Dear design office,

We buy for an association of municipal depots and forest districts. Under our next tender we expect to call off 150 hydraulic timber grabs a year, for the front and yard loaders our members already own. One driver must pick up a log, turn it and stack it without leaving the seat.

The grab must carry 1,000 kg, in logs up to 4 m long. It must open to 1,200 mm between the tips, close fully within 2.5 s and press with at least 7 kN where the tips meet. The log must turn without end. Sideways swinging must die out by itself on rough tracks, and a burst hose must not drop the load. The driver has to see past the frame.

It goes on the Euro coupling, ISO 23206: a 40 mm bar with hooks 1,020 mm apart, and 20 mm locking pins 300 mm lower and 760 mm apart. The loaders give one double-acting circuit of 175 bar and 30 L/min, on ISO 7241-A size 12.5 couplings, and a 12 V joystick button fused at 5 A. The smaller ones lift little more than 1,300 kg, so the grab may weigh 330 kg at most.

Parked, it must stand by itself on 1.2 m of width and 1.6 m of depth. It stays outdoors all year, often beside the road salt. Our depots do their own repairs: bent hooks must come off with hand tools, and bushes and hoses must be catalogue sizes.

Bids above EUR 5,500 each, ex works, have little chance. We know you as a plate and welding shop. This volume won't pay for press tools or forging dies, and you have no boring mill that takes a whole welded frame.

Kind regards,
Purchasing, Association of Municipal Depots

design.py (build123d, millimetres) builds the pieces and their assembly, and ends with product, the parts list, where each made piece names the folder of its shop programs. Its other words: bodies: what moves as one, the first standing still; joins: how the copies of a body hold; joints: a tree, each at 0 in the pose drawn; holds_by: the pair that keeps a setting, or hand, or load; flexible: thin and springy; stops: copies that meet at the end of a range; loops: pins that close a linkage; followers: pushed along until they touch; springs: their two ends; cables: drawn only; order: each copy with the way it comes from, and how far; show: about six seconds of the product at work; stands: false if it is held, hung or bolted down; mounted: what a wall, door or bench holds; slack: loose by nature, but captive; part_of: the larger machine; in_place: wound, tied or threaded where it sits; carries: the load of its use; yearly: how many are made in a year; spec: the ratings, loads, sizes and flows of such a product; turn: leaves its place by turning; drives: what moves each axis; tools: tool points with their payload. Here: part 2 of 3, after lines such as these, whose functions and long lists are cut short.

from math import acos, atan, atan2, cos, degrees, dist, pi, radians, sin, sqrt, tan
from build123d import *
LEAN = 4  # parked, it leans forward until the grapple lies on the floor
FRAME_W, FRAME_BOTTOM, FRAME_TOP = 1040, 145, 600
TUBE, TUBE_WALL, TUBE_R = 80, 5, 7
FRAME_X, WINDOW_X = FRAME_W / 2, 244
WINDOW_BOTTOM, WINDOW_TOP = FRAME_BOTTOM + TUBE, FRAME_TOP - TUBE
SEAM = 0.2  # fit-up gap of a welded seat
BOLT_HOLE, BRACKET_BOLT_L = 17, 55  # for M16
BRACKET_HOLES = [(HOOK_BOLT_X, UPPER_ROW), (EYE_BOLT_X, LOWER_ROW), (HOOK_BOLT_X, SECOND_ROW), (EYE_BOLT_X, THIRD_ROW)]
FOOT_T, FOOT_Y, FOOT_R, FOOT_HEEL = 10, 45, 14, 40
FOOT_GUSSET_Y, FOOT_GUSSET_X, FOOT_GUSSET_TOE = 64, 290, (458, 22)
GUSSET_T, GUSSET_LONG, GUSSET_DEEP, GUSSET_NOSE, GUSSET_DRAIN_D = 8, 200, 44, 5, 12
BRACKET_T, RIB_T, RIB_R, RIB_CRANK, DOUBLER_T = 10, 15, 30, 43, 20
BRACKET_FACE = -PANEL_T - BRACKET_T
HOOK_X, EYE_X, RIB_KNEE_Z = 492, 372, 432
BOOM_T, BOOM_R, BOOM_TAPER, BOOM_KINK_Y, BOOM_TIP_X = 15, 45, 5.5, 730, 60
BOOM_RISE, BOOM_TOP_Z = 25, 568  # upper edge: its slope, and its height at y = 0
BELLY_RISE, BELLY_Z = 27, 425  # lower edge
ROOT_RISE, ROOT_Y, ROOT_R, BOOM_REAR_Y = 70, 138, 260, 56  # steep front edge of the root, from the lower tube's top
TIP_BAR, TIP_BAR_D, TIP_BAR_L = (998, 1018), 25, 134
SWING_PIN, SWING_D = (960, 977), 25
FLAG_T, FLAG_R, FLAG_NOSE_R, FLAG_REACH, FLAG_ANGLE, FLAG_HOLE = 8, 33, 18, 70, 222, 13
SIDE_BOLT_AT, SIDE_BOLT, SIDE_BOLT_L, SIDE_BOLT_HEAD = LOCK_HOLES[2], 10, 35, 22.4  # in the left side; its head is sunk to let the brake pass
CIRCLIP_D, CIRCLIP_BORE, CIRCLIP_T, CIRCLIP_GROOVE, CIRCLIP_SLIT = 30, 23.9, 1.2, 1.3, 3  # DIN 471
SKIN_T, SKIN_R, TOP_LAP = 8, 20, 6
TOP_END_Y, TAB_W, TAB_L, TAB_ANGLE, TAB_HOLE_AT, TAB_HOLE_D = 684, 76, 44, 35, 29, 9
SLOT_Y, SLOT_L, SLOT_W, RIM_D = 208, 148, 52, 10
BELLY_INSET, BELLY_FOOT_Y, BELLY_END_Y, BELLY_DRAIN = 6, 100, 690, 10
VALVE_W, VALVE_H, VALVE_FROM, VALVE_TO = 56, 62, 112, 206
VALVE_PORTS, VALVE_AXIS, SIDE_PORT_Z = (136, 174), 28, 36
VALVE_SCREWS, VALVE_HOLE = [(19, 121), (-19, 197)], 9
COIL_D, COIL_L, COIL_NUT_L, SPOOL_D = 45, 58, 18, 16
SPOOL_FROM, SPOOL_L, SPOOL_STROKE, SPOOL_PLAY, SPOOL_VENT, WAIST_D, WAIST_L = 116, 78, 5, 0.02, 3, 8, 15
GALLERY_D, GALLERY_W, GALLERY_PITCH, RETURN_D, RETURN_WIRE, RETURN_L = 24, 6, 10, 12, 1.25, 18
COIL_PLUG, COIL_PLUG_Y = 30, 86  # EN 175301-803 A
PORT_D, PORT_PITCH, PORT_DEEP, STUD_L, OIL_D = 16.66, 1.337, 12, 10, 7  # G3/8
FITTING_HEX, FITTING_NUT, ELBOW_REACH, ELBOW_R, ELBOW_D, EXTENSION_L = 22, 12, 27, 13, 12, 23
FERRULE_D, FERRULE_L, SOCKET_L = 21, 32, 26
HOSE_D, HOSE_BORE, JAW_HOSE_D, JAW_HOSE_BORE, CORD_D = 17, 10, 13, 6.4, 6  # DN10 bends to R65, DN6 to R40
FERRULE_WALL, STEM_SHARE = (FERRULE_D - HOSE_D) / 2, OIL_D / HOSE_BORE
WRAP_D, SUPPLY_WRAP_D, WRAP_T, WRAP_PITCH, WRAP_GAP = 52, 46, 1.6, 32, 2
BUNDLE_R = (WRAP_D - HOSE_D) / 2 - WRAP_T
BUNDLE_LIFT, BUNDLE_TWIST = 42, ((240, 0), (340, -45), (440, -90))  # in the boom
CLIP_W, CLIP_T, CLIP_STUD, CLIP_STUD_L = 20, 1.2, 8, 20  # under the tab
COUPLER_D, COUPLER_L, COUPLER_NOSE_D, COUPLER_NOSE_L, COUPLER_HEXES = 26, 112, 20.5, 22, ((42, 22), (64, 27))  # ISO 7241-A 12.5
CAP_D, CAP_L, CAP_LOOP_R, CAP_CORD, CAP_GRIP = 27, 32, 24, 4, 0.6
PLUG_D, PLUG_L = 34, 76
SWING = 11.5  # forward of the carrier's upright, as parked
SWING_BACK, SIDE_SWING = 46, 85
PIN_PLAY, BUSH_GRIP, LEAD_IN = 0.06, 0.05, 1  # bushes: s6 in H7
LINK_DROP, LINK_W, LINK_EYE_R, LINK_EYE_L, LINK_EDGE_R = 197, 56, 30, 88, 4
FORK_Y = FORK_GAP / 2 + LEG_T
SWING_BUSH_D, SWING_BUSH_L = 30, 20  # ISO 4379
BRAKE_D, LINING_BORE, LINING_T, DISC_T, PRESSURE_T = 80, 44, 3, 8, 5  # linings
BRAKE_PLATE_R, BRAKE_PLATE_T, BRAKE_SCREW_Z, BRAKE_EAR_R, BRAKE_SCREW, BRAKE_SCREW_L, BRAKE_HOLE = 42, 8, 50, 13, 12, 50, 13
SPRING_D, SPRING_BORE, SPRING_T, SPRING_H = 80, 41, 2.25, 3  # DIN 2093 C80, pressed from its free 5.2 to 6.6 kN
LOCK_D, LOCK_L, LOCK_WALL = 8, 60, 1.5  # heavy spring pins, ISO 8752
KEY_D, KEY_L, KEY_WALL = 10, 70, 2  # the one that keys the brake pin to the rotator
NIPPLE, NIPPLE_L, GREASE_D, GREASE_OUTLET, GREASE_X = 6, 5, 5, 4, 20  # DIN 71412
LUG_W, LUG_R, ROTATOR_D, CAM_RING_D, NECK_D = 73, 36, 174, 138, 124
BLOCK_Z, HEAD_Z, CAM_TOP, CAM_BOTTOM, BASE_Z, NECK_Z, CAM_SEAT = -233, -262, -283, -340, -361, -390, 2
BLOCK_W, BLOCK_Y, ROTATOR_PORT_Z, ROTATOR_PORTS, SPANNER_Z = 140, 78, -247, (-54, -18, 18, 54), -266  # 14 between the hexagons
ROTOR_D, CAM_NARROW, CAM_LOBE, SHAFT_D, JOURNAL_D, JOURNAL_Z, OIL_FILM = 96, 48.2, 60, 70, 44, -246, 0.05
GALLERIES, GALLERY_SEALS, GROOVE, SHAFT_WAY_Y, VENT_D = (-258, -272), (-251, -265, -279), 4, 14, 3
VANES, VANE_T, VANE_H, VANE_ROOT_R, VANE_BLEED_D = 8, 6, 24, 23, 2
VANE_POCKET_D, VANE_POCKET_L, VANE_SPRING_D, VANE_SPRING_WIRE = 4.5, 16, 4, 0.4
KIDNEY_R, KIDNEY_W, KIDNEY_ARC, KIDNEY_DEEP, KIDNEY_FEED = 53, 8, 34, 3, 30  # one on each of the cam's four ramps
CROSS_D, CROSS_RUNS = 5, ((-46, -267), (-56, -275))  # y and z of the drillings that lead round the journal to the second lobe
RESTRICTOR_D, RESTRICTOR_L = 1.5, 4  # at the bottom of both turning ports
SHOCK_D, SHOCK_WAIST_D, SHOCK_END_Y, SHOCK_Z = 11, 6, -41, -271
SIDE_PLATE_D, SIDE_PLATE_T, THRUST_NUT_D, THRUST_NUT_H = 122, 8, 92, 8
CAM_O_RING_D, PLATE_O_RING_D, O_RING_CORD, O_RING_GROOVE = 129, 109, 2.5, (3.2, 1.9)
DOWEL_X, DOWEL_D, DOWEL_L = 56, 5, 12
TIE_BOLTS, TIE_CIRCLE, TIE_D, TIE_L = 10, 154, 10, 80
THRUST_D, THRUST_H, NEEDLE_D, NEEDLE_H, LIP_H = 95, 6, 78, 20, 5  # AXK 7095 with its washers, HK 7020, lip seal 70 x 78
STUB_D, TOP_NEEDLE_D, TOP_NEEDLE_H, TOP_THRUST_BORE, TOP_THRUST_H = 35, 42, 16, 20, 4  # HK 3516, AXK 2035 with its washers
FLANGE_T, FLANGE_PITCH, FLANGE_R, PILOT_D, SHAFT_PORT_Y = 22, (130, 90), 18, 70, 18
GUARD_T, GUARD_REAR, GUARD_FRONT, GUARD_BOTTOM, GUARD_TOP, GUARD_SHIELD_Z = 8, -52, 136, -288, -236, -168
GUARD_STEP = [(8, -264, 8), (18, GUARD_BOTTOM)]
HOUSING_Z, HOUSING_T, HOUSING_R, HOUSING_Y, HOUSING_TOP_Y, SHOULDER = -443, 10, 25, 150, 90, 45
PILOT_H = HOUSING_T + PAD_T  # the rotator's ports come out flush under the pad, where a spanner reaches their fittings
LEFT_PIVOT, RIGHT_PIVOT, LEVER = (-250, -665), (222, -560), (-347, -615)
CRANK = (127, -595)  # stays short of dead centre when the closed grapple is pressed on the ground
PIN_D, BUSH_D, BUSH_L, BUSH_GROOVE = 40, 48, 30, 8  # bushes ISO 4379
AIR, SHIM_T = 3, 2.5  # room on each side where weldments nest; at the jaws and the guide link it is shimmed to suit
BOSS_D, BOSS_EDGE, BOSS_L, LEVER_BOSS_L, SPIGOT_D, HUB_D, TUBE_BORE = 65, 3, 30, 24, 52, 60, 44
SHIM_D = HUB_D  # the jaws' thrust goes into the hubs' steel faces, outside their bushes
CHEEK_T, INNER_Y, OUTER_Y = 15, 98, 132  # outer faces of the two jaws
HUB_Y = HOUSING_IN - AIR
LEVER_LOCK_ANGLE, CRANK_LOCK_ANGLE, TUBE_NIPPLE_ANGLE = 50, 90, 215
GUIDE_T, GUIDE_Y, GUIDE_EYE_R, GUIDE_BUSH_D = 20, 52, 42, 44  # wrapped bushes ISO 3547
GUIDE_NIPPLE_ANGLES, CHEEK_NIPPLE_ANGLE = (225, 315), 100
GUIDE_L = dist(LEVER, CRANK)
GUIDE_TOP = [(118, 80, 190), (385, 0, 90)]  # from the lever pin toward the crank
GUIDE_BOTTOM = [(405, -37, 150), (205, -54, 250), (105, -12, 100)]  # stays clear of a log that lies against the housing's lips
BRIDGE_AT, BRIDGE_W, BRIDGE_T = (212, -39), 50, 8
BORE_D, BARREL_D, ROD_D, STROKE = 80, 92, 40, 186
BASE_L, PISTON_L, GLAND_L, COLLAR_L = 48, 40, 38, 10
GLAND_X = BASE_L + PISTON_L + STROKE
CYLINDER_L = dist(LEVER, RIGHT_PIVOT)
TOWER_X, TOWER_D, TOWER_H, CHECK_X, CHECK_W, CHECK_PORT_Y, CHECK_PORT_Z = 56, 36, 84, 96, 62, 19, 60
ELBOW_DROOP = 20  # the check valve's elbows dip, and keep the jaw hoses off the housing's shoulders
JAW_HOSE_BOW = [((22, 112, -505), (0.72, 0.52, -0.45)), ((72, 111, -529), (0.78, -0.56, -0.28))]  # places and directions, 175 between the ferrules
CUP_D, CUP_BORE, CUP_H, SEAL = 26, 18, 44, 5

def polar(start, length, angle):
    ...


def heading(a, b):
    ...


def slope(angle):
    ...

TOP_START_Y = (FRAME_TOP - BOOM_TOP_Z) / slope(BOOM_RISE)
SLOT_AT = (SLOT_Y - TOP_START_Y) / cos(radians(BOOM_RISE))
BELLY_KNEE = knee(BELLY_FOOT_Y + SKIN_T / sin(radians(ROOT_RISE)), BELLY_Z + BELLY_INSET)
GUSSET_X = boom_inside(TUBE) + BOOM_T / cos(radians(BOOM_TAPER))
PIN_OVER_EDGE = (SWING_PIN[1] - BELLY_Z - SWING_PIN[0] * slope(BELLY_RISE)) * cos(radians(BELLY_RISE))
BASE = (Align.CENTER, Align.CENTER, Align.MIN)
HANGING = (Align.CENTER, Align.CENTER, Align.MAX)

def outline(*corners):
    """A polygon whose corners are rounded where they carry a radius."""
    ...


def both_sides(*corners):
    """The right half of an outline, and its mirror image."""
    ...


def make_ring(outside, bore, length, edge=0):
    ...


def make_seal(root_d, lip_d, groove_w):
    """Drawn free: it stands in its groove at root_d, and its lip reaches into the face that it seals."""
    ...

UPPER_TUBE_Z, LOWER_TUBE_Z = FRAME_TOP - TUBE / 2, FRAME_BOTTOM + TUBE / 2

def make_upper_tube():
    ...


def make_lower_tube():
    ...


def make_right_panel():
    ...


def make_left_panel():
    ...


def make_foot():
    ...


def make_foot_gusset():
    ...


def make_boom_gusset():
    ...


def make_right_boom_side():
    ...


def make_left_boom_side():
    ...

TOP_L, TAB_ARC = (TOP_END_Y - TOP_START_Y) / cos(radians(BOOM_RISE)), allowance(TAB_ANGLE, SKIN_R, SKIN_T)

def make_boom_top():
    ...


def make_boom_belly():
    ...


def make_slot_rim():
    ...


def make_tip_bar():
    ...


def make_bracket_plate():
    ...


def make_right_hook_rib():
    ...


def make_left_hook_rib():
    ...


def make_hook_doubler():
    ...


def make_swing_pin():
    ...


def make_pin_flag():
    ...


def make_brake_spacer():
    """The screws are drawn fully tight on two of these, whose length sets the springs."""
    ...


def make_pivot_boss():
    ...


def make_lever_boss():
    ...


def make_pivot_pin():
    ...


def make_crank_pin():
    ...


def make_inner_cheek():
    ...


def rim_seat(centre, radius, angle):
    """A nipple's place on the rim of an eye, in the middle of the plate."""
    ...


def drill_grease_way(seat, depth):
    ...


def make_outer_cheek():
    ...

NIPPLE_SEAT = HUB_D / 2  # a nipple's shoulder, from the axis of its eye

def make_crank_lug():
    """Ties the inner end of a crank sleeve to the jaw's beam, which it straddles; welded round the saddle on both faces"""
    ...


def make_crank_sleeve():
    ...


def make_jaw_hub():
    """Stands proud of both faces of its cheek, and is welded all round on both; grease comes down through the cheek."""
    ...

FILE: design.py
# ---- Guide link: two solid plates with their bushes pressed straight in. Each pulls 50 kN at most, 63 MPa beside its eyes.
GUIDE_PINS = (0, 0), (GUIDE_L, 0)
GUIDE_NIPPLES = [rim_seat(pin, GUIDE_EYE_R, angle) for pin, angle in zip(GUIDE_PINS, GUIDE_NIPPLE_ANGLES)]


def guide_plate_blank(bore):
    lever, crank = GUIDE_PINS
    with BuildPart() as plate:
        with BuildSketch():
            add(outline(polar(lever, GUIDE_EYE_R, 108), *GUIDE_TOP, polar(crank, GUIDE_EYE_R, 112), crank, polar(crank, GUIDE_EYE_R, 254),
                        *GUIDE_BOTTOM, polar(lever, GUIDE_EYE_R, 288)))
            with Locations(lever, crank):
                Circle(GUIDE_EYE_R)
                Circle(bore / 2, mode=Mode.SUBTRACT)
        extrude(amount=GUIDE_T / 2, both=True)
    return plate.part


def make_guide_plate():
    blank, ways = guide_plate_blank(GUIDE_BUSH_D), [drill_grease_way(seat, GUIDE_EYE_R) for seat in GUIDE_NIPPLES]
    with BuildPart() as plate:
        add(blank)
        add(ways, mode=Mode.SUBTRACT)
    return plate.part


def make_guide_bridge():
    with BuildPart() as bridge:
        Box(BRIDGE_W, 2 * GUIDE_Y, BRIDGE_T, align=BASE)
    return bridge.part


def make_bush(length):
    """Its outer groove lies under the grease way, so grease finds the hole however the bush is turned."""
    sleeve, groove = make_ring(BUSH_D + BUSH_GRIP, PIN_D, length, 0.5), make_ring(HUB_D, BUSH_D - 2, BUSH_GROOVE)
    with BuildPart() as bush:
        add(sleeve)
        with Locations((0, 0, (length - BUSH_GROOVE) / 2)):
            add(groove, mode=Mode.SUBTRACT)
        with Locations(Pos(0, 0, length / 2) * Plane.YZ.location):
            Hole(GREASE_OUTLET / 2)
    return bush.part


def make_guide_bush():
    """Too thin for an outer groove, so it is pressed in with its hole toward the grease way."""
    sleeve = make_ring(GUIDE_BUSH_D + BUSH_GRIP, PIN_D, GUIDE_T, 0.5)
    with BuildPart() as bush:
        add(sleeve)
        with Locations(Pos(0, 0, GUIDE_T / 2) * Plane.YZ.location):
            Cylinder(GREASE_OUTLET / 2, GUIDE_BUSH_D, align=BASE, mode=Mode.SUBTRACT)
    return bush.part


# ---- Rotator (bought): a balanced two-lobe vane motor of 390 cm3 with a two-way rotary union.
# Side plate and pressure seals keep the oil off the bearings, which are greased; what weeps past leaves by the lip seal.
TIES = [polar((0, 0), TIE_CIRCLE / 2, 360 * k / TIE_BOLTS) for k in range(TIE_BOLTS)]
TIE_SEAT = BASE_Z + TIE_D + 1
SIDE_PLATE_Z = CAM_BOTTOM - SIDE_PLATE_T
SHAFT_SEAL_Z = SIDE_PLATE_Z + (SIDE_PLATE_T - GROOVE) / 2
THRUST_NUT_Z = SIDE_PLATE_Z - 1 - THRUST_NUT_H
THRUST_Z, NEEDLE_Z = THRUST_NUT_Z - THRUST_H, NECK_Z + LIP_H
TOP_NEEDLE_Z = JOURNAL_Z + 0.5
TOP_THRUST_Z = TOP_NEEDLE_Z + TOP_NEEDLE_H
VANE_ANGLES, VANE_Z = [360 * (k + 0.5) / VANES for k in range(VANES)], (CAM_TOP + CAM_BOTTOM) / 2


def oil_way(*points, d=OIL_D):
    """Drillings from point to point."""
    with BuildPart() as way:
        for k, (a, b) in enumerate(zip(points, points[1:])):
            with Locations(Plane((Vector(a) + Vector(b)) / 2, z_dir=Vector(b) - Vector(a))):
                Cylinder((d if a[2] == b[2] and k % 2 == 0 else d - 1) / 2, dist(a, b) + 2)
    return way.part


def under_boom(z):
    """The y of the boom's lower edges at a height on the rotator, when it has swung right back."""
    angle = radians(BELLY_RISE + SWING_BACK - SWING)
    return (z * cos(angle) + PIN_OVER_EDGE) / sin(angle)


def head_oil_ways():
    """Through its restrictor, each turning port feeds one ramp of the front lobe and, round the journal, the opposite ramp of the rear lobe."""
    turn, jaw, z = ROTATOR_PORTS[3], ROTATOR_PORTS[2], ROTATOR_PORT_Z
    (x, y), step = polar((0, 0), KIDNEY_R, KIDNEY_FEED), BLOCK_Y - PORT_DEEP
    ways = []
    for s, (run_y, run_z), gallery in zip((1, -1), CROSS_RUNS, GALLERIES):
        throat = s * turn, step - RESTRICTOR_L, z
        ways += [oil_way((s * turn, step, z), throat, d=RESTRICTOR_D), oil_way(throat, (s * x, y, z), (s * x, y, CAM_TOP)),
                 oil_way((s * x, y, run_z), (s * x, run_y, run_z), (-s * y, run_y, run_z), (-s * y, -x, CAM_TOP + 1), d=CROSS_D),
                 oil_way((s * jaw, step, z), (s * jaw, JOURNAL_D, z), (s * jaw, JOURNAL_D, gallery), (0, 0, gallery))]
    return ways


def make_rotator_head():
    ways, ear_reach = head_oil_ways(), BRAKE_SCREW_Z + BRAKE_EAR_R + 2
    with BuildPart() as head:
        with BuildSketch(Plane.XY.offset(HEAD_Z)):  # port block and shoulders, whose top takes the side swing's stop pads
            add(outline(*both_sides((BOOM_TIP_X + 2, under_boom(HEAD_Z)), (ROTATOR_D / 2, -FORK_Y), (ROTATOR_D / 2, FORK_Y), (BLOCK_W / 2, BLOCK_Y))))
        extrude(amount=BLOCK_Z - HEAD_Z)
        with BuildSketch(Plane.YZ):  # the shoulders' rear faces lie flat on both boom sides
            Polygon((under_boom(BLOCK_Z), BLOCK_Z), (under_boom(CAM_TOP), CAM_TOP), (under_boom(CAM_TOP), BLOCK_Z), align=None)
        extrude(amount=ROTATOR_D, both=True, mode=Mode.SUBTRACT)
        with BuildSketch(Plane.XZ.offset(LUG_W / 2)):  # room for the brake's lower ear
            with Locations((0, -LINK_DROP)):
                Circle(ear_reach + 0.5)
        extrude(amount=ROTATOR_D, mode=Mode.SUBTRACT)
        with Locations((0, 0, CAM_TOP - CAM_SEAT)):
            Cylinder(ROTATOR_D / 2, HEAD_Z - CAM_TOP + CAM_SEAT, align=BASE)
            Cylinder(CAM_RING_D / 2, CAM_SEAT, align=BASE, mode=Mode.SUBTRACT)
        with Locations((0, BLOCK_Y, SPANNER_Z)):  # room for the spanner's jaws under the inner fittings
            Box(BLOCK_W, ROTATOR_D, BLOCK_Z - SPANNER_Z, align=(Align.CENTER, Align.MIN, Align.MIN), mode=Mode.SUBTRACT)
        add(rotator_lug())
        with Locations(Pos(0, 0, -LINK_DROP) * Plane.XZ.location):
            Hole(SWING_D / 2)
        with Locations(Pos(0, 0, -LINK_DROP) * Plane.YZ.location):
            Hole(KEY_D / 2)
        with Locations((0, 0, CAM_TOP)):
            for d, top in ((JOURNAL_D, TOP_NEEDLE_Z), (TOP_NEEDLE_D, TOP_THRUST_Z), (STUB_D, TOP_THRUST_Z + TOP_THRUST_H)):
                Cylinder(d / 2, top - CAM_TOP, align=BASE, mode=Mode.SUBTRACT)
        with BuildSketch(Plane.XY.offset(CAM_TOP)):
            for ramp in range(45, 360, 90):
                SlotArc(Edge.make_circle(KIDNEY_R, start_angle=ramp - KIDNEY_ARC / 2, end_angle=ramp + KIDNEY_ARC / 2), KIDNEY_W)
        extrude(amount=KIDNEY_DEEP, mode=Mode.SUBTRACT)
        with Locations((DOWEL_X, 0, CAM_TOP)):
            Cylinder(DOWEL_D / 2, DOWEL_L, mode=Mode.SUBTRACT)
        with Locations(*[(*at, TIE_SEAT) for at in TIES]):
            Cylinder(TIE_D / 2, TIE_L + 2, align=BASE, mode=Mode.SUBTRACT)
        with Locations(*[Pos(x, BLOCK_Y, ROTATOR_PORT_Z) * Plane.XZ.location for x in ROTATOR_PORTS]):
            Hole(PORT_D / 2, PORT_DEEP)
        with Locations(Pos(0, SHOCK_END_Y, SHOCK_Z) * Plane.XZ.location):
            Cylinder(SHOCK_D / 2, ROTATOR_D, align=BASE, mode=Mode.SUBTRACT)
        add(ways, mode=Mode.SUBTRACT)
    return head.part


def rotator_lug():
    with BuildPart() as lug:
        with BuildSketch(Plane.XZ):
            with BuildLine():
                crown = CenterArc((0, -LINK_DROP), LUG_R, 5, 170)
                Polyline(crown @ 1, (-LUG_R - 6, HEAD_Z), (LUG_R + 6, HEAD_Z), crown @ 0)
            make_face()
        extrude(amount=LUG_W / 2, both=True)
        fillet([e for e in lug.edges().filter_by(Plane.XZ) if e.center().Z > HEAD_Z + 1], 5)
    return lug.part


def make_rotator_shock_valve():
    """A two-way relief cartridge between the turning lines, set to 250 bar: a spinning log runs out against it. Drawn solid"""
    waist = make_ring(SHOCK_D, SHOCK_WAIST_D, CROSS_D)
    with BuildPart() as valve:
        Cylinder(SHOCK_D / 2, ROTATOR_D / 2 + SHOCK_END_Y - 1, align=BASE)
        with Locations(*[(0, 0, SHOCK_END_Y - y - CROSS_D / 2) for y, _ in CROSS_RUNS]):
            add(waist, mode=Mode.SUBTRACT)
    return valve.part


def make_rotator_guard():
    def hoop(inset):
        x, y = ROTATOR_D / 2 + GUARD_T - inset, GUARD_FRONT - inset
        return outline(*both_sides((x, GUARD_REAR - inset), (x, y - 28 + inset / 2, 16 - inset), (x - 28 + inset / 2, y, 16 - inset)))

    with BuildPart() as guard:
        with BuildSketch(Plane.XY.offset(GUARD_BOTTOM)):
            add(hoop(0))
            add(hoop(GUARD_T), mode=Mode.SUBTRACT)
        extrude(amount=GUARD_SHIELD_Z - GUARD_BOTTOM)
        with BuildSketch(Plane.YZ):
            add(outline((GUARD_REAR, GUARD_TOP), (GUARD_FRONT - 14, GUARD_TOP, 6), (GUARD_FRONT - 14, GUARD_SHIELD_Z), (GUARD_REAR, GUARD_SHIELD_Z)))
            add(outline((GUARD_REAR, GUARD_BOTTOM), *GUARD_STEP[::-1], (GUARD_REAR, GUARD_STEP[0][1])))
        extrude(amount=ROTATOR_D, both=True, mode=Mode.SUBTRACT)
    return guard.part


def o_ring_groove(d):
    width, depth = O_RING_GROOVE
    return make_ring(d + width, d - width, depth)


def make_o_ring(d):
    """Drawn free, in the middle of its groove."""
    with BuildPart() as ring:
        with Locations((0, 0, O_RING_GROOVE[1] / 2)):
            Torus(d / 2, O_RING_CORD / 2)
    return ring.part


CAM_O_RINGS = CAM_BOTTOM, CAM_TOP - O_RING_GROOVE[1]


def make_rotator_cam_ring():
    groove = o_ring_groove(CAM_O_RING_D)
    with BuildPart() as ring:
        with BuildSketch(Plane.XY.offset(CAM_BOTTOM)):
            Circle(CAM_RING_D / 2)
            Ellipse(CAM_NARROW, CAM_LOBE, mode=Mode.SUBTRACT)
        extrude(amount=CAM_TOP - CAM_BOTTOM)
        with Locations(*[(0, 0, z) for z in CAM_O_RINGS]):
            add(groove, mode=Mode.SUBTRACT)
        with Locations((DOWEL_X, 0, CAM_TOP)):
            Cylinder(DOWEL_D / 2, DOWEL_L, mode=Mode.SUBTRACT)
    return ring.part


def make_rotator_dowel():
    with BuildPart() as dowel:
        Cylinder(DOWEL_D / 2, DOWEL_L)
    return dowel.part


def make_rotator_side_plate():
    groove = o_ring_groove(PLATE_O_RING_D)
    with BuildPart() as plate:
        add(make_ring(SIDE_PLATE_D, SHAFT_D, SIDE_PLATE_T))
        add(groove, mode=Mode.SUBTRACT)
    return plate.part


def make_rotator_base():
    top, rib = CAM_BOTTOM + CAM_SEAT, SHAFT_D / 2 + 1
    with BuildPart() as base:
        with BuildSketch(Plane.XZ):
            add(outline((CAM_RING_D / 2, top), (ROTATOR_D / 2, top), (ROTATOR_D / 2, BASE_Z, 1), (NECK_D / 2, BASE_Z, 4), (NECK_D / 2, NECK_Z, 8),
                        (NEEDLE_D / 2, NECK_Z), (NEEDLE_D / 2, NEEDLE_Z + NEEDLE_H), (rib, NEEDLE_Z + NEEDLE_H), (rib, THRUST_Z),
                        (THRUST_D / 2, THRUST_Z), (THRUST_D / 2, SIDE_PLATE_Z), (SIDE_PLATE_D / 2, SIDE_PLATE_Z), (SIDE_PLATE_D / 2, CAM_BOTTOM),
                        (CAM_RING_D / 2, CAM_BOTTOM)))
        revolve(axis=Axis.Z)
        with Locations(*[(*at, TIE_SEAT) for at in TIES]):
            Hole(TIE_D / 2 + 0.25)
            Cylinder(0.85 * TIE_D, TIE_SEAT - BASE_Z, align=HANGING, mode=Mode.SUBTRACT)
    return base.part


def make_rotator_shaft():
    # the flange is pinned on the shaft once this is through the base; the two are drawn as one
    journal, stub, shaft = [d / 2 - OIL_FILM for d in (JOURNAL_D, STUB_D, SHAFT_D)]
    end, top, bottom, pilot = TOP_THRUST_Z, CAM_TOP - OIL_FILM, CAM_BOTTOM + OIL_FILM, HOUSING_Z - PILOT_H
    ways = [oil_way((0, s * SHAFT_WAY_Y, pilot + PORT_DEEP), (0, s * SHAFT_WAY_Y, z), (0, s * JOURNAL_D, z)) for s, z in zip((1, -1), GALLERIES)]
    vent_z = THRUST_Z + THRUST_H / 2
    vent = oil_way((SHAFT_D, 0, vent_z), (0, 0, vent_z), (0, 0, end), d=VENT_D + 1)
    groove, seal_groove = [make_ring(d, d - GROOVE, GROOVE) for d in (JOURNAL_D, SHAFT_D)]
    with BuildPart() as rotor:
        with BuildSketch(Plane.XY.offset(HOUSING_Z)):
            RectangleRounded(FLANGE_PITCH[0] + 2 * FLANGE_R, FLANGE_PITCH[1] + 2 * FLANGE_R, FLANGE_R)
        extrude(amount=FLANGE_T)
        fillet(rotor.edges().group_by(Axis.Z)[-1], 2)
        with BuildSketch(Plane.XZ):
            add(outline((0, end), (stub, end), (stub, JOURNAL_Z), (journal, JOURNAL_Z), (journal, top), (ROTOR_D / 2, top), (ROTOR_D / 2, bottom),
                        (shaft, bottom), (shaft, pilot + LEAD_IN), (shaft - LEAD_IN, pilot), (0, pilot)))
        revolve(axis=Axis.Z)
        with BuildSketch(Plane.XZ):  # boss of the cross pin
            add(outline((0, HOUSING_Z), (FLANGE_PITCH[0] / 2 + 3, HOUSING_Z), (FLANGE_PITCH[0] / 2 + 3, NECK_Z - 6, 14), (0, NECK_Z - 6)))
        extrude(amount=FLANGE_PITCH[1] / 2 - FLANGE_R - 2, both=True)
        with Locations((0, 0, HOUSING_Z)), GridLocations(*FLANGE_PITCH, 2, 2):
            Hole(BOLT_HOLE / 2, FLANGE_T)
        with Locations(*[(0, 0, z - GROOVE / 2) for z in GALLERIES + GALLERY_SEALS]):
            add(groove, mode=Mode.SUBTRACT)
        with Locations((0, 0, SHAFT_SEAL_Z)):
            add(seal_groove, mode=Mode.SUBTRACT)
        with Locations((0, 0, bottom)), PolarLocations(VANE_ROOT_R, VANES, VANE_ANGLES[0]):
            Box(ROTOR_D, VANE_T + OIL_FILM, top - bottom, align=(Align.MIN, Align.CENTER, Align.MIN), mode=Mode.SUBTRACT)
        with Locations((0, SHAFT_PORT_Y, pilot), (0, -SHAFT_PORT_Y, pilot)):
            Hole(PORT_D / 2, PORT_DEEP)
        add([*ways, vent], mode=Mode.SUBTRACT)
    return rotor.part


def make_rotator_vane():
    """Along x from its heel, with a pocket for its spring; a bleed hole lets the oil in behind it."""
    with BuildPart() as vane:
        with BuildSketch():
            Rectangle(VANE_H - VANE_T / 2, VANE_T, align=(Align.MIN, Align.CENTER))
            with Locations((VANE_H - VANE_T / 2, 0)):
                Circle(VANE_T / 2)
        extrude(amount=(CAM_TOP - CAM_BOTTOM) / 2 - OIL_FILM, both=True)
        with Locations(Plane.YZ):
            Cylinder(VANE_POCKET_D / 2, VANE_POCKET_L, align=BASE, mode=Mode.SUBTRACT)
            Hole(VANE_BLEED_D / 2)
    return vane.part


def vane_heel(angle):
    """From the axis to the heel of a vane whose round tip lies on the cam ring."""
    c, s = polar((0, 0), 1, angle)
    cam = 1 / sqrt((c / CAM_NARROW) ** 2 + (s / CAM_LOBE) ** 2)
    ramp = atan(cam ** 2 * c * s * (1 / CAM_NARROW ** 2 - 1 / CAM_LOBE ** 2))
    return cam - VANE_T / 2 / cos(ramp) + VANE_T / 2 - VANE_H


def make_vane_spring(angle):
    return make_ring(VANE_SPRING_D, VANE_SPRING_D - 2 * VANE_SPRING_WIRE, vane_heel(angle) + VANE_POCKET_L - VANE_ROOT_R)


# ---- Cylinder (bought)
def cylinder_eye(length):
    """A cross tube for a 40 mm pin, with a cup that guards its grease nipple."""
    with BuildPart() as eye:
        Cylinder(HUB_D / 2, length, rotation=(90, 0, 0))
        Cylinder(CUP_D / 2, CUP_H, align=BASE)
        with Locations((0, 0, NIPPLE_SEAT)):
            Cylinder(CUP_BORE / 2, CUP_H, align=BASE, mode=Mode.SUBTRACT)
        Cylinder(NIPPLE / 2, CUP_H, align=BASE, mode=Mode.SUBTRACT)
    return eye.part


def make_cylinder_barrel():
    line_z, feed = BARREL_D / 2 + ELBOW_D / 2 + 1, GLAND_X + SEAL
    eye = cylinder_eye(2 * (HUB_Y - BUSH_L - AIR))
    ways = [oil_way((CHECK_X, -CHECK_PORT_Y, CHECK_PORT_Z), (TOWER_X + 6, -CHECK_PORT_Y, CHECK_PORT_Z)),
            oil_way((TOWER_X + 8, -CHECK_PORT_Y, CHECK_PORT_Z), (BASE_L + 2, 0, BORE_D / 2 - 2)),
            oil_way((CHECK_X - PORT_DEEP + 1, CHECK_PORT_Y, CHECK_PORT_Z), (TOWER_X + 16, 0, line_z)),
            oil_way((TOWER_X + 14, 0, line_z), (feed, 0, line_z), (feed, 0, BORE_D / 2 - 1))]
    with BuildPart() as barrel:
        with BuildSketch():
            Polygon((PIN_D / 3, 0), (PIN_D / 3, PIN_D / 2 + 4), (BASE_L - 4, BARREL_D / 2), (GLAND_X + GLAND_L, BARREL_D / 2), (GLAND_X + GLAND_L, 0), align=None)
        revolve(axis=Axis.X)
        add(eye)
        with Locations((TOWER_X, 0, 0)):  # pilot-operated check valve
            Cylinder(TOWER_D / 2, TOWER_H, align=BASE)
            Box(CHECK_X - TOWER_X, CHECK_W, CHECK_PORT_Z + 13, align=(Align.MIN, Align.CENTER, Align.MIN))
        with BuildSketch(Plane.YZ.offset(CHECK_X)):  # steel line to the rod side
            with Locations((0, line_z)):
                Circle(ELBOW_D / 2)
        extrude(amount=feed - CHECK_X)
        with Locations((feed, 0, 0)):
            Cylinder(FITTING_HEX / 2, line_z + 9, align=BASE)
        with BuildSketch(Plane.YZ.offset(BASE_L)):
            Circle(BORE_D / 2)
        extrude(amount=CYLINDER_L, mode=Mode.SUBTRACT)
        with Locations(Plane.XZ):
            Hole(PIN_D / 2)
        with Locations(*[Pos(CHECK_X, s * CHECK_PORT_Y, CHECK_PORT_Z) * Plane.YZ.location for s in (1, -1)]):
            Cylinder(PORT_D / 2, PORT_DEEP, align=HANGING, mode=Mode.SUBTRACT)
        add(ways, mode=Mode.SUBTRACT)
    return barrel.part


ROD_SEALS = (GLAND_L / 2, GLAND_L + 2)  # rod seal and wiper, from the gland's inner face


def make_cylinder_gland():
    with BuildPart() as gland:
        with BuildSketch(Plane.XZ):
            bore, nose, end = ROD_D / 2 + OIL_FILM, BORE_D / 2 - SEAL, GLAND_L + COLLAR_L
            add(outline((bore, 0), (nose, 0), (nose, 2 * SEAL), (BORE_D / 2, 2 * SEAL), (BORE_D / 2, GLAND_L), (BARREL_D / 2, GLAND_L),
                        (BARREL_D / 2, end, 2), (bore, end)))
            with Locations(*[(ROD_D / 2, z) for z in ROD_SEALS]):
                Rectangle(SEAL, SEAL, align=Align.MIN, mode=Mode.SUBTRACT)
        revolve(axis=Axis.Z)
    return gland.part


PISTON_SEAL_X = GLAND_X - (PISTON_L + SEAL) / 2


def make_cylinder_rod():
    eye = cylinder_eye(2 * (GUIDE_Y - AIR))
    back, piston = GLAND_X - PISTON_L, BORE_D / 2 - OIL_FILM
    with BuildPart() as rod:
        with BuildSketch():
            Polygon((back, 0), (back, piston - SEAL), (back + 2 * SEAL, piston - SEAL), (back + 2 * SEAL, piston), (GLAND_X, piston),
                    (GLAND_X, ROD_D / 2), (CYLINDER_L - PIN_D / 3, ROD_D / 2), (CYLINDER_L - PIN_D / 3, 0), align=None)
            with Locations((PISTON_SEAL_X, BORE_D / 2 - SEAL)):
                Rectangle(SEAL, SEAL, align=Align.MIN, mode=Mode.SUBTRACT)
        revolve(axis=Axis.X)
        with Locations((CYLINDER_L, 0, 0)):
            add(eye)
            with Locations(Plane.XZ):
                Hole(PIN_D / 2)
    return rod.part


# ---- Valve, fittings and plugs (bought)
def along_spool(y):
    return Pos(0, y, VALVE_AXIS) * Rot(X=-90)


def make_valve():
    ways = [oil_way((s * (VALVE_W / 2 - PORT_DEEP + 1), y + s * GALLERY_PITCH / 2, SIDE_PORT_Z - 2), (s * GALLERY_D / 2, y + s * GALLERY_PITCH, VALVE_AXIS + 1))
            for y in VALVE_PORTS for s in (1, -1)]
    with BuildPart() as valve:
        with Locations((0, (VALVE_FROM + VALVE_TO) / 2)):
            Box(VALVE_W, VALVE_TO - VALVE_FROM, VALVE_H, align=BASE)
        fillet(valve.edges().filter_by(Axis.Z), 3)
        with Locations(along_spool(VALVE_TO)):  # spring cap
            Cylinder(SPOOL_D, STUD_L, align=BASE)
        with Locations(along_spool(VALVE_FROM)):
            Cylinder(COIL_D / 2, COIL_L, align=HANGING)
            Cylinder(SPOOL_D / 2, COIL_L + STUD_L, align=HANGING)
        with Locations(along_spool(SPOOL_FROM)):
            Cylinder(SPOOL_D / 2, SPOOL_L + SPOOL_STROKE, align=BASE, mode=Mode.SUBTRACT)
            Cylinder(RETURN_D / 2 + 0.5, SPOOL_L + RETURN_L, align=BASE, mode=Mode.SUBTRACT)
        for y in VALVE_PORTS:
            with Locations(*[along_spool(y + k * GALLERY_PITCH) for k in (-1, 0, 1)]):
                Cylinder(GALLERY_D / 2, GALLERY_W, mode=Mode.SUBTRACT)
            with Locations((0, y, VALVE_H)):
                Hole(PORT_D / 2, PORT_DEEP)
                Hole(OIL_D / 2, VALVE_H - VALVE_AXIS)
            with Locations(*[Pos(s * VALVE_W / 2, y, SIDE_PORT_Z) * Plane.YZ.location for s in (1, -1)]):
                Hole(PORT_D / 2, PORT_DEEP)
        add(ways, mode=Mode.SUBTRACT)
        with Locations(*VALVE_SCREWS):
            Hole(VALVE_HOLE / 2)
    return valve.part


def make_valve_spool():
    """At rest its two waists join the supply ports to the left pair of work ports; pushed by the coil, to the right pair."""
    waist = make_ring(SPOOL_D, WAIST_D, WAIST_L)
    with BuildPart() as spool:
        add(make_ring(SPOOL_D - SPOOL_PLAY, SPOOL_VENT, SPOOL_L))
        with Locations(*[(0, 0, y - SPOOL_FROM - (WAIST_L + SPOOL_STROKE) / 2) for y in VALVE_PORTS]):
            add(waist, mode=Mode.SUBTRACT)
    return spool.part


def make_coil_nut():
    with BuildPart() as nut:
        with BuildSketch():
            Circle(COIL_D / 2 - 3)
            with PolarLocations(COIL_D / 2 - 2, 12):
                Circle(2.5, mode=Mode.SUBTRACT)
        extrude(amount=COIL_NUT_L)
        Hole(SPOOL_D / 2, PORT_DEEP)
    return nut.part


def make_coil_plug():
    with BuildPart() as plug:
        Box(COIL_PLUG, COIL_PLUG, COIL_PLUG, align=BASE)
        fillet(plug.edges().filter_by(Axis.Z), 3)
        with Locations(Pos(0, 0, COIL_PLUG / 2) * Rot(X=90)):
            Cylinder(COIL_PLUG / 3, COIL_PLUG, align=BASE)
    return plug.part


def fitting_stud(length):
    """A G3/8 stud under a hexagon."""
    with BuildPart() as stud:
        with BuildSketch():
            RegularPolygon(FITTING_HEX / 2, 6, major_radius=False)
        extrude(amount=length)
        Cylinder(PORT_D / 2, STUD_L, align=HANGING)
    return stud.part


ELBOW_END = (ELBOW_R + FERRULE_L, 0, ELBOW_REACH)


def make_hose_elbow(hose_d, hose_bore):
    stud, socket = fitting_stud(FITTING_NUT), make_ring(hose_d, hose_bore, SOCKET_L)
    with BuildPart() as elbow:
        add(stud)
        with BuildLine(Plane.XZ) as way:
            FilletPolyline((0, -STUD_L), (0, ELBOW_REACH), (ELBOW_END[0], ELBOW_REACH), radius=ELBOW_R)
        with BuildSketch(Plane.XY.offset(-STUD_L)):
            Circle(ELBOW_D / 2)
        sweep(path=way.wire())
        with Locations(Pos(ELBOW_END) * Plane.YZ.location):
            Cylinder(hose_d / 2 + FERRULE_WALL, FERRULE_L - 2, align=HANGING)
            with Locations((0, 0, -SOCKET_L)):
                add(socket, mode=Mode.SUBTRACT)
        with BuildSketch(Plane.XY.offset(-STUD_L)):
            Circle(STEM_SHARE * hose_bore / 2)
        sweep(path=way.wire(), mode=Mode.SUBTRACT)
    return elbow.part


def make_port_extension():
    stud = fitting_stud(EXTENSION_L)
    with BuildPart() as extension:
        add(stud)
        Hole(OIL_D / 2)
        with Locations((0, 0, EXTENSION_L)):
            Hole(PORT_D / 2, PORT_DEEP)
    return extension.part


def make_coupler():
    socket = make_ring(HOSE_D, HOSE_BORE, SOCKET_L)
    with BuildPart() as coupler:
        with BuildSketch(Plane.XZ):
            body, end = COUPLER_HEXES[1][0], COUPLER_L + COUPLER_NOSE_L
            add(outline((OIL_D / 2, 0), (FERRULE_D / 2, 0), (FERRULE_D / 2, FERRULE_L), (PORT_D / 2, FERRULE_L), (PORT_D / 2, body), (COUPLER_D / 2, body),
                        (COUPLER_D / 2, COUPLER_L), (COUPLER_NOSE_D / 2, COUPLER_L), (COUPLER_NOSE_D / 2, end, 2), (OIL_D / 2, end)))
        revolve(axis=Axis.Z)
        for z, flats in COUPLER_HEXES:
            with BuildSketch(Plane.XY.offset(z)):
                RegularPolygon(flats / 2, 6, major_radius=False)
                Circle(OIL_D / 2, mode=Mode.SUBTRACT)
            extrude(amount=FITTING_NUT)
        add(socket, mode=Mode.SUBTRACT)
    return coupler.part


def make_dust_cap():
    with BuildPart() as cap:
        with BuildSketch(Plane.XZ):
            add(outline((0, 0), (CAP_D / 2, 0), (CAP_D / 2, CAP_L, 5), (CAP_D / 4, CAP_L), (CAP_D / 4, 1.5 * CAP_L, 3), (0, 1.5 * CAP_L)))
        revolve(axis=Axis.Z)
        with Locations((CAP_LOOP_R, 0, CAP_L - CAP_CORD)):
            Torus(CAP_LOOP_R, CAP_CORD / 2, rotation=(90, 0, 0))
        Hole((COUPLER_NOSE_D - CAP_GRIP) / 2, COUPLER_NOSE_L)
    return cap.part


def make_power_plug():
    with BuildPart() as plug:
        with BuildSketch(Plane.XZ):
            add(outline((0, 0), (CORD_D, 0), (PLUG_D / 2, PLUG_L / 4, 15), (PLUG_D / 2, 0.75 * PLUG_L, 3), (PLUG_D / 3, 0.8 * PLUG_L),
                        (PLUG_D / 3, PLUG_L, 2), (0, PLUG_L)))
        revolve(axis=Axis.Z)
    return plug.part


CLIP_R = WRAP_D / 2 + CLIP_T


def make_bundle_clip():
    with BuildPart() as clip:
        Cylinder(CLIP_R, CLIP_W, rotation=(90, 0, 0))
        Cylinder(CLIP_STUD / 2, CLIP_R + CLIP_STUD_L, align=BASE)
        with Locations(Plane.XZ):
            Hole(WRAP_D / 2)
    return clip.part


# The clip under the hose tab, and the ways of the two wrapped bundles, on the carrier
CLIP = (Pos(0, TOP_START_Y, FRAME_TOP) * Rot(X=BOOM_RISE) * Pos(0, TOP_L, SKIN_R + SKIN_T) * Rot(X=TAB_ANGLE)
        * Pos(0, TAB_HOLE_AT, -SKIN_R - SKIN_T - CLIP_R))

TIP_WAY = [*[(CLIP * Pos(Y=y)).position for y in (-CLIP_W, 0, CLIP_W)], (0, 786, 992), (0, 838, 1046), (-2, 900, 1088), (-7, 970, 1105),
           (-14, 1036, 1085), (-19, 1074, 1036), (-18, 1088, 966), (-15, 1092, 925)]
SUPPLY_WAY = [(0, 196, 650), (-4, 216, 706), (-37, 281, 762), (-79, 394, 803), (-107, 505, 838), (-118, 590, 876)]


def beside(way, share, across, up):
    """A point beside a bundle's centre line, at a share of its length."""
    along = way % share
    side = (Vector(1, 0, 0) - along * along.X).normalized()
    return way @ share + side * across + side.cross(along) * up


def make_wrap(points, outside):
    """A plastic strip, wound round a bundle in half turns."""
    way, steps = Edge.make_spline([Vector(p) for p in points]), 6
    width = WRAP_PITCH - WRAP_GAP
    halves = round(2 * (way.length - width) / WRAP_PITCH)
    rise = (way.length - width) / (halves * steps)
    section = [(0, outside / 2), (width, outside / 2), (width, outside / 2 - WRAP_T), (0, outside / 2 - WRAP_T)]
    rails = [[beside(way, min((k * rise + run) / way.length, 1), *polar((0, 0), r, 180 * k / steps)) for k in range(halves * steps + 1)] for run, r in section]
    faces = []
    for k in range(0, halves * steps, steps):
        edges = [Edge.make_spline(rail[k:k + steps + 1], parameters=list(range(steps + 1))) for rail in rails]
        faces += [Face.make_surface_from_curves(edges[i - 1], edges[i]) for i in range(4)]
    for a, b, c, d in ([rail[end] for rail in rails] for end in (0, -1)):
        faces.append(Face.make_surface_from_curves(Edge.make_line(a, b), Edge.make_line(d, c)))
    return Solid(Shell(faces)).fix()


# ---- Standard parts
HEXAGON = {8: (13, 5.3, 6.8, 9.2), 10: (16, 6.4, 8.4, 11.4), 12: (18, 7.5, 10.8, 14.4), 16: (24, 10, 14.8, 19.6)}  # flats, bolt head, nut, lock nut
WASHER = {8: (16, 8.4, 1.6), 10: (20, 10.5, 2), 12: (24, 13, 2.5), 16: (30, 17, 3)}
SOCKET = {8: (13, 6), 10: (16, 8), 12: (18, 10)}


def hexagon(flats, height):
    corner = flats / sqrt(3)
    edge = (corner - flats / 2) * 0.8
    with BuildPart() as block:
        with BuildSketch():
            RegularPolygon(corner, 6)
        extrude(amount=height)
        with BuildSketch(Plane.XZ):
            Polygon((0, 0), (flats / 2 - 0.1, 0), (corner + 0.1, edge), (corner + 0.1, height - edge), (flats / 2 - 0.1, height), (0, height), align=None)
        revolve(axis=Axis.Z, mode=Mode.INTERSECT)
    return block.part


def make_bolt(d, length):
    head = hexagon(*HEXAGON[d][:2])
    with BuildPart() as bolt:
        Cylinder(d / 2, length, align=HANGING)
        chamfer(bolt.edges().sort_by(Axis.Z)[0], 0.6)
        add(head)
    return bolt.part


def make_lock_nut(d):
    flats, _, body, height = HEXAGON[d]
    block = hexagon(flats, body)
    with BuildPart() as nut:
        Cylinder(0.47 * flats, height, align=BASE)
        fillet(nut.edges().sort_by(Axis.Z)[-1], 0.07 * flats)
        add(block)
        Hole(d / 2)
    return nut.part


def make_cap_screw(d, length):
    head, key = SOCKET[d]
    with BuildPart() as screw:
        Cylinder(head / 2, d, align=BASE)
        chamfer(screw.edges().sort_by(Axis.Z)[-1], d / 10)
        Cylinder(d / 2, length, align=HANGING)
        with BuildSketch(Plane.XY.offset(d)):
            RegularPolygon(key / 2, 6, major_radius=False)
        extrude(amount=-0.55 * d, mode=Mode.SUBTRACT)
    return screw.part


def make_side_bolt():
    rise = (SIDE_BOLT_HEAD - SIDE_BOLT) / 2
    with BuildPart() as screw:
        Cone(SIDE_BOLT / 2, SIDE_BOLT_HEAD / 2, rise, align=HANGING)
        Cylinder(SIDE_BOLT / 2, SIDE_BOLT_L, align=HANGING)
        chamfer(screw.edges().sort_by(Axis.Z)[0], SIDE_BOLT / 10)
        with BuildSketch():
            RegularPolygon(0.3 * SIDE_BOLT, 6, major_radius=False)
        extrude(amount=-0.44 * SIDE_BOLT, mode=Mode.SUBTRACT)
    return screw.part


def make_circlip():
    lug = (CIRCLIP_D / 2, CIRCLIP_SLIT / 2 + 2.5), (CIRCLIP_D / 2, -CIRCLIP_SLIT / 2 - 2.5)
    with BuildPart() as clip:
        with BuildSketch():
            Circle(CIRCLIP_D / 2)
            with Locations(*lug):
                Circle(2.4)
                Circle(1, mode=Mode.SUBTRACT)
            Circle(CIRCLIP_BORE / 2, mode=Mode.SUBTRACT)
            Rectangle(CIRCLIP_D, CIRCLIP_SLIT, align=(Align.MIN, Align.CENTER), mode=Mode.SUBTRACT)
        extrude(amount=CIRCLIP_T)
    return clip.part


def make_disc_spring():
    with BuildPart() as spring:
        with BuildSketch(Plane.XZ):
            Polygon((SPRING_D / 2, 0), (SPRING_D / 2, SPRING_T), (SPRING_BORE / 2, SPRING_H), (SPRING_BORE / 2, SPRING_H - SPRING_T), align=None)
        revolve(axis=Axis.Z)
    return spring.part


def make_spring_pin(d, length, wall):
    with BuildPart() as pin:
        with BuildSketch(Plane.YZ):
            Circle(d / 2 + BUSH_GRIP / 2)
            Circle(d / 2 - wall, mode=Mode.SUBTRACT)
            Rectangle(d, wall, align=(Align.MIN, Align.CENTER), mode=Mode.SUBTRACT)
        extrude(amount=length / 2, both=True)
    return pin.part


def make_grease_nipple():
    with BuildPart() as nipple:
        with BuildSketch(Plane.XZ):
            add(outline((1, -NIPPLE_L), (NIPPLE / 2, -NIPPLE_L), (NIPPLE / 2, 3), (2, 5), (3.5, 7.5, 1.5), (2, 10), (1, 10)))
        revolve(axis=Axis.Z)
        with BuildSketch():
            RegularPolygon(3.5, 6, major_radius=False)
            Circle(1, mode=Mode.SUBTRACT)
        extrude(amount=3)
    return nipple.part


# ---- Places
def at(origin, x_dir, z_dir):
    return Plane(origin, x_dir, z_dir).location


def sideways(x, y=0, z=0):
    """For a plate drawn in side view, or a pin across the boom."""
    return at((x, y, z), (0, 1, 0), (1, 0, 0))


def facing(y, place=(0, 0), angle=0, side=-1):
    """For a plate drawn in rear view, or a round piece along y that points to that side."""
    x, z = polar((0, 0), 1, angle)
    return at((place[0], y, place[1]), (x, 0, z), (0, side, 0))


def opposite(place):
    """The same place on the left of the boom."""
    plane = Plane(place)
    o, x, z = plane.origin, plane.x_dir, plane.z_dir
    return at((-o.X, o.Y, o.Z), (-x.X, x.Y, x.Z), (z.X, -z.Y, -z.Z))


def pair(place):
    return [CARRIER * place, CARRIER * opposite(place)]


CARRIER = Pos(0, FOOT_Y, FOOT_R) * Rot(X=-LEAN) * Pos(0, -FOOT_Y, -FOOT_R)
BOOM_TOP = CARRIER * Pos(0, TOP_START_Y, FRAME_TOP) * Rot(X=BOOM_RISE)
BELLY = CARRIER * Pos(0, *BELLY_KNEE) * Rot(X=BELLY_RISE)
VALVE = CARRIER * Pos(0, BELLY_FOOT_Y, WINDOW_BOTTOM) * Rot(X=ROOT_RISE)
SPOOL = VALVE * along_spool(SPOOL_FROM)
HANG = CARRIER * Pos(0, *SWING_PIN) * Rot(X=SWING)
BRAKE = HANG * facing(0, (0, -LINK_DROP))
GUIDE = HANG * facing(0, LEVER, heading(LEVER, CRANK))
CYLINDER = HANG * facing(0, RIGHT_PIVOT, heading(RIGHT_PIVOT, LEVER)) * Rot(X=90)
SIDES = (-1, 1)
BRACKET_BOLTS = [(s * x, z) for s in SIDES for x, z in BRACKET_HOLES]
BOLT_SEATS = [CARRIER * facing(0 if WINDOW_BOTTOM < z < WINDOW_TOP else TUBE_WALL, (x, z), 0, 1) for x, z in BRACKET_BOLTS]  # heads
FLANGE_BOLTS = [HANG * Pos(sx * FLANGE_PITCH[0] / 2, sy * FLANGE_PITCH[1] / 2, HOUSING_Z) for sx in SIDES for sy in SIDES]
BRAKE_SCREWS = [BRAKE * Pos(0, s * BRAKE_SCREW_Z) for s in SIDES]
SIDE_BOLT_SEAT = CARRIER * sideways(BOOM_T - BOOM_TIP_X, *SIDE_BOLT_AT)
VANE_SLOTS = [HANG * Rot(Z=angle) * Pos(Z=VANE_Z) for angle in VANE_ANGLES]
SHORT_SPRINGS, LONG_SPRINGS = [[k for k, angle in enumerate(VANE_ANGLES) if (abs(slope(angle)) > 1) == on_lobe] for on_lobe in (False, True)]
GUIDE_PLATES = [GUIDE * Pos(Z=-s * (GUIDE_Y + GUIDE_T / 2)) for s in SIDES]
GUIDE_SEATS = [plate * seat for seat in GUIDE_NIPPLES for plate in GUIDE_PLATES]
OUTER_CHEEKS = [HANG * facing(s * (OUTER_Y - CHEEK_T / 2)) for s in SIDES]
PIVOT_TUBE = HANG * facing(0, LEFT_PIVOT, TUBE_NIPPLE_ANGLE)
JAW_HUBS = [HANG * facing(s * HUB_Y, RIGHT_PIVOT, CHEEK_NIPPLE_ANGLE, -s) for s in SIDES]
SUPPLY_ELBOWS = [VALVE * Pos(0, y, VALVE_H) * Rot(Z=turn) for y, turn in zip(VALVE_PORTS, (130, 120))]
EXTENSIONS = [VALVE * at((s * VALVE_W / 2, VALVE_PORTS[0], SIDE_PORT_Z), (0, 1, 0), (s, 0, 0)) for s in SIDES]
UPPER_PORTS = [VALVE * at((s * VALVE_W / 2, VALVE_PORTS[1], SIDE_PORT_Z), (0, 1, 0), (s, 0, 0)) for s in SIDES]
VALVE_ELBOWS = [EXTENSIONS[0] * Pos(Z=EXTENSION_L), *UPPER_PORTS, EXTENSIONS[1] * Pos(Z=EXTENSION_L)]
ROTATOR_ELBOWS = [HANG * at((x, BLOCK_Y, ROTATOR_PORT_Z), (0, 0, 1), (0, 1, 0)) for x in ROTATOR_PORTS]
SHAFT_ELBOWS = [HANG * at((0, s * SHAFT_PORT_Y, HOUSING_Z - PILOT_H), (0, s, 0), (0, 0, -1)) for s in SIDES]
CYLINDER_ELBOWS = [CYLINDER * at((CHECK_X, -s * CHECK_PORT_Y, CHECK_PORT_Z), (0, -s, -slope(ELBOW_DROOP)), (1, 0, 0)) for s in SIDES]
COIL_PLUG_AT = VALVE * Pos(0, COIL_PLUG_Y, VALVE_AXIS + COIL_D / 2)
COUPLERS = [CARRIER * at((193, 976, 922), (-2, -1, -4), (55, 78, -47)), CARRIER * at((210, 970, 879), (-2, -1, -2), (46, 52, -72))]
POWER_PLUG = CARRIER * Pos(109, 766, 702) * Rot(X=180)


# ---- Hoses and cord: each way is a row of [body, point, direction]
def point(place, x=0, y=0, z=0):
    return list((place * Pos(x, y, z)).position)


def way(place, x=0, y=0, z=0):
    return list(((place * Pos(x, y, z)).position - place.position).normalized())


def via(body, place, where, direction):
    return [body, point(place, *where), way(place, *direction)]


def wrapped(points, across, up, count=8):
    line = Edge.make_spline([Vector(p) for p in points])
    return [via("carrier", CARRIER, beside(line, k / count, across, up), line % (k / count)) for k in range(count + 1)]


def work_hose(k):
    """From a side of the valve up the boom, where the four lie with a quarter twist, and over its tip to the rotator."""
    def lay(twist):
        return polar((0, 0), BUNDLE_R, 225 - 90 * k - twist)

    across, up = lay(0)
    return [via("carrier", VALVE_ELBOWS[k], ELBOW_END, (1, 0, 0)),
            via("carrier", BELLY, (across * (4 if up > 0 else 6), 50, BUNDLE_LIFT + up), (-across / 40, 1, 0)),
            *[via("carrier", BELLY, (lay(twist)[0], run, BUNDLE_LIFT + lay(twist)[1]), (0, 1, 0)) for run, twist in BUNDLE_TWIST],
            *wrapped(TIP_WAY, *lay(-90)), via("rotator", ROTATOR_ELBOWS[(k - 1) % 4], ELBOW_END, (-1, 0, 0))]


def supply_hose(k):
    """From the valve out through the slot, along the boom and across its tip to a coupler plug."""
    s = SIDES[k]
    across, up = polar((0, 0), (SUPPLY_WRAP_D - HOSE_D) / 2 - WRAP_T, 90 - 60 * s)
    return [via("carrier", SUPPLY_ELBOWS[k], ELBOW_END, (1, 0, 0)),
            via("carrier", VALVE, (-52 + 11 * s, 285, VALVE_H + ELBOW_REACH), (0, 1, 0)),
            *wrapped(SUPPLY_WAY, across, up), via("carrier", CARRIER, (-90 + 9 * s, 730 - 4 * s, 930), (0.45, 0.85, 0.38)),
            via("carrier", CARRIER, (50 + 4 * s, 869 - 8 * s, 989 - 7 * s), (0.85, 0.5, -0.03 * k)),
            via("carrier", COUPLERS[k], (0, 0, 0), (0, 0, 1))]


def make_supply_hose(k):
    _, points, directions = zip(*supply_hose(k))
    with BuildPart() as hose:
        with BuildLine() as line:
            run = Spline(*map(Vector, points), tangents=list(map(Vector, directions)))
            tail = Line(run @ 0 - run % 0 * SOCKET_L, run @ 0)
            Line(run @ 1, run @ 1 + run % 1 * SOCKET_L)
        with BuildSketch(tail ^ 0):
            Circle(HOSE_D / 2)
            Circle(HOSE_BORE / 2, mode=Mode.SUBTRACT)
        sweep(path=line.wire())
    return hose.part


def jaw_hose(k):
    """From the rotator's shaft, in one bow under the housing's shoulder, to the cylinder's check valve."""
    s = SIDES[k]
    return [via("housing", SHAFT_ELBOWS[k], ELBOW_END, (1, 0, 0)),
            *[via("housing", HANG, (x, s * y, z), (u, s * v, w)) for (x, y, z), (u, v, w) in JAW_HOSE_BOW],
            via("barrel", CYLINDER_ELBOWS[k], ELBOW_END, (-1, 0, 0))]


COIL_CORD = [via("carrier", COIL_PLUG_AT, (0, -COIL_PLUG, COIL_PLUG / 2), (0, -1, 0)), via("carrier", VALVE, (6, 32, 89), (0.2, 0, 1)),
             via("carrier", VALVE, (12, 56, 113), (0, 1, 0)), via("carrier", VALVE, (14, 220, 108), (0, 1, -0.1)),
             *wrapped(SUPPLY_WAY, 0, -12), via("carrier", CARRIER, (-90, 730, 915), (0.5, 0.8, 0.35)),
             via("carrier", CARRIER, (0, 800, 952), (1, 0.1, 0)), via("carrier", CARRIER, (90, 770, 920), (0.55, -0.25, -0.8)),
             via("carrier", CARRIER, (112, 760, 822), (0, 0, -1)), via("plug", POWER_PLUG, (0, 0, 0), (0, 0, 1))]

if __name__ == "__main__":
    foot, foot_gusset, boom_gusset = make_foot(), make_foot_gusset(), make_boom_gusset()
    bracket_plate, hook_doubler = make_bracket_plate(), make_hook_doubler()
    bracket_bolt, flange_bolt, nut = make_bolt(16, BRACKET_BOLT_L), make_bolt(16, 70), make_lock_nut(16)
    washer, small_washer, small_nut = make_ring(*WASHER[16]), make_ring(*WASHER[8]), make_lock_nut(8)
    valve_screw, brake_screw, tie_bolt = make_cap_screw(8, 90), make_cap_screw(BRAKE_SCREW, BRAKE_SCREW_L), make_cap_screw(TIE_D, TIE_L)
    swing_bush, jaw_bush, guide_bush = make_ring(SWING_BUSH_D + BUSH_GRIP, SWING_D, SWING_BUSH_L, 0.5), make_bush(BUSH_L), make_guide_bush()
    lining, disc_spring, spacer = make_ring(BRAKE_D, LINING_BORE, LINING_T), make_disc_spring(), make_brake_spacer()
    spring_pin, nipple, shim = make_spring_pin(LOCK_D, LOCK_L, LOCK_WALL), make_grease_nipple(), make_ring(SHIM_D, PIN_D + SEAM, SHIM_T)
    vane, cam_o_ring = make_rotator_vane(), make_o_ring(CAM_O_RING_D)
    short_spring, long_spring = make_vane_spring(VANE_ANGLES[SHORT_SPRINGS[0]]), make_vane_spring(VANE_ANGLES[LONG_SPRINGS[0]])
    gallery_seal, rod_seal = make_seal(JOURNAL_D - GROOVE, JOURNAL_D, GROOVE), make_seal(ROD_D + 2 * SEAL, ROD_D, SEAL)
    pivot_boss, lever_boss, pivot_pin, crank_pin = make_pivot_boss(), make_lever_boss(), make_pivot_pin(), make_crank_pin()
    inner_cheek, outer_cheek, jaw_hub = make_inner_cheek(), make_outer_cheek(), make_jaw_hub()
    crank_lug, crank_sleeve, guide_plate = make_crank_lug(), make_crank_sleeve(), make_guide_plate()
    elbow, jaw_elbow = make_hose_elbow(HOSE_D, HOSE_BORE), make_hose_elbow(JAW_HOSE_D, JAW_HOSE_BORE)
    extension, coupler, dust_cap = make_port_extension(), make_coupler(), make_dust_cap()
    washer_t = WASHER[16][2]
    assembly = Compound(children=[
        CARRIER * Pos(0, TUBE / 2, UPPER_TUBE_Z) * make_upper_tube(),  # Upper tube-1
        CARRIER * Pos(0, TUBE / 2, LOWER_TUBE_Z) * make_lower_tube(),  # Lower tube-1
        CARRIER * facing(0) * make_right_panel(),  # Right panel-1
        CARRIER * opposite(facing(0)) * make_left_panel(),  # Left panel-1
        *[CARRIER * sideways(x) * foot for x in (FRAME_X - FOOT_T, -FRAME_X)],  # Foot
        *[place * foot_gusset for place in pair(facing(FOOT_GUSSET_Y))],  # Foot gusset
        CARRIER * sideways(BOOM_TIP_X - BOOM_T) * make_right_boom_side(),  # Right boom side-1
        CARRIER * opposite(sideways(BOOM_TIP_X - BOOM_T)) * make_left_boom_side(),  # Left boom side-1
        BOOM_TOP * make_boom_top(),  # Boom top-1
        BELLY * make_boom_belly(),  # Boom belly-1
        *[place * boom_gusset for z in (FRAME_TOP, WINDOW_BOTTOM) for place in pair(Pos(GUSSET_X, TUBE, z - GUSSET_T / 2 - 2))],  # Boom gusset
        BOOM_TOP * Pos(0, SLOT_AT, SKIN_T + RIM_D / 2) * make_slot_rim(),  # Slot rim-1
        CARRIER * sideways(0, *TIP_BAR) * make_tip_bar(),  # Tip bar-1
        *[place * bracket_plate for place in pair(facing(BRACKET_FACE + BRACKET_T / 2))],  # Bracket plate
        CARRIER * sideways(HOOK_X) * make_right_hook_rib(),  # Right hook rib-1
        CARRIER * opposite(sideways(HOOK_X)) * make_left_hook_rib(),  # Left hook rib-1
        *[place * hook_doubler for place in pair(sideways(HOOK_X + RIB_T + DOUBLER_T / 2))],  # Hook doubler
        *[seat * Pos(Z=washer_t) * bracket_bolt for seat in BOLT_SEATS],  # Bracket bolt
        *[seat * washer for seat in BOLT_SEATS],  # Washer M16
        *[CARRIER * facing(BRACKET_FACE, place) * washer for place in BRACKET_BOLTS],  # Washer M16
        *[CARRIER * facing(BRACKET_FACE - washer_t, place) * nut for place in BRACKET_BOLTS],  # Nut M16
        VALVE * make_valve(),  # Changeover valve-1
        VALVE * Pos(0, VALVE_FROM - COIL_L, VALVE_AXIS) * Rot(X=90) * make_coil_nut(),  # Coil cap-1
        SPOOL * make_valve_spool(),  # Valve spool-1
        SPOOL * Pos(Z=SPOOL_L) * make_ring(RETURN_D, RETURN_D - 2 * RETURN_WIRE, RETURN_L),  # Valve spring-1
        COIL_PLUG_AT * make_coil_plug(),  # Coil plug-1
        *[VALVE * Pos(*place, VALVE_H) * valve_screw for place in VALVE_SCREWS],  # Valve screw
        *[VALVE * Pos(*place, -SKIN_T) * Rot(X=180) * small_washer for place in VALVE_SCREWS],  # Washer M8
        *[VALVE * Pos(*place, -SKIN_T - WASHER[8][2]) * Rot(X=180) * small_nut for place in VALVE_SCREWS],  # Nut M8
        *[place * extension for place in EXTENSIONS],  # Port extension
        *[place * elbow for place in SUPPLY_ELBOWS + VALVE_ELBOWS + ROTATOR_ELBOWS],  # Hose elbow
        *[place * jaw_elbow for place in SHAFT_ELBOWS + CYLINDER_ELBOWS],  # Jaw elbow
        *[place * coupler for place in COUPLERS],  # Coupler plug
        *[place * Pos(Z=COUPLER_L) * dust_cap for place in COUPLERS],  # Dust cap
        POWER_PLUG * make_power_plug(),  # Power plug-1
        Pos() * make_supply_hose(0),  # Supply hose A-1
        Pos() * make_supply_hose(1),  # Supply hose B-1
        CARRIER * CLIP * make_bundle_clip(),  # Bundle clip-1
        CARRIER * CLIP * Pos(Z=CLIP_R + SKIN_T) * small_nut,  # Nut M8-3
        CARRIER * make_wrap(SUPPLY_WAY, SUPPLY_WRAP_D),  # Supply wrap-1
        CARRIER * make_wrap(TIP_WAY, WRAP_D),  # Tip wrap-1
        CARRIER * sideways(0, *SWING_PIN) * Rot(Z=90) * make_swing_pin(),  # Swing pin-1
        CARRIER * sideways(BOOM_TIP_X, *SWING_PIN) * Rot(Z=FLAG_ANGLE) * make_pin_flag(),  # Pin flag-1
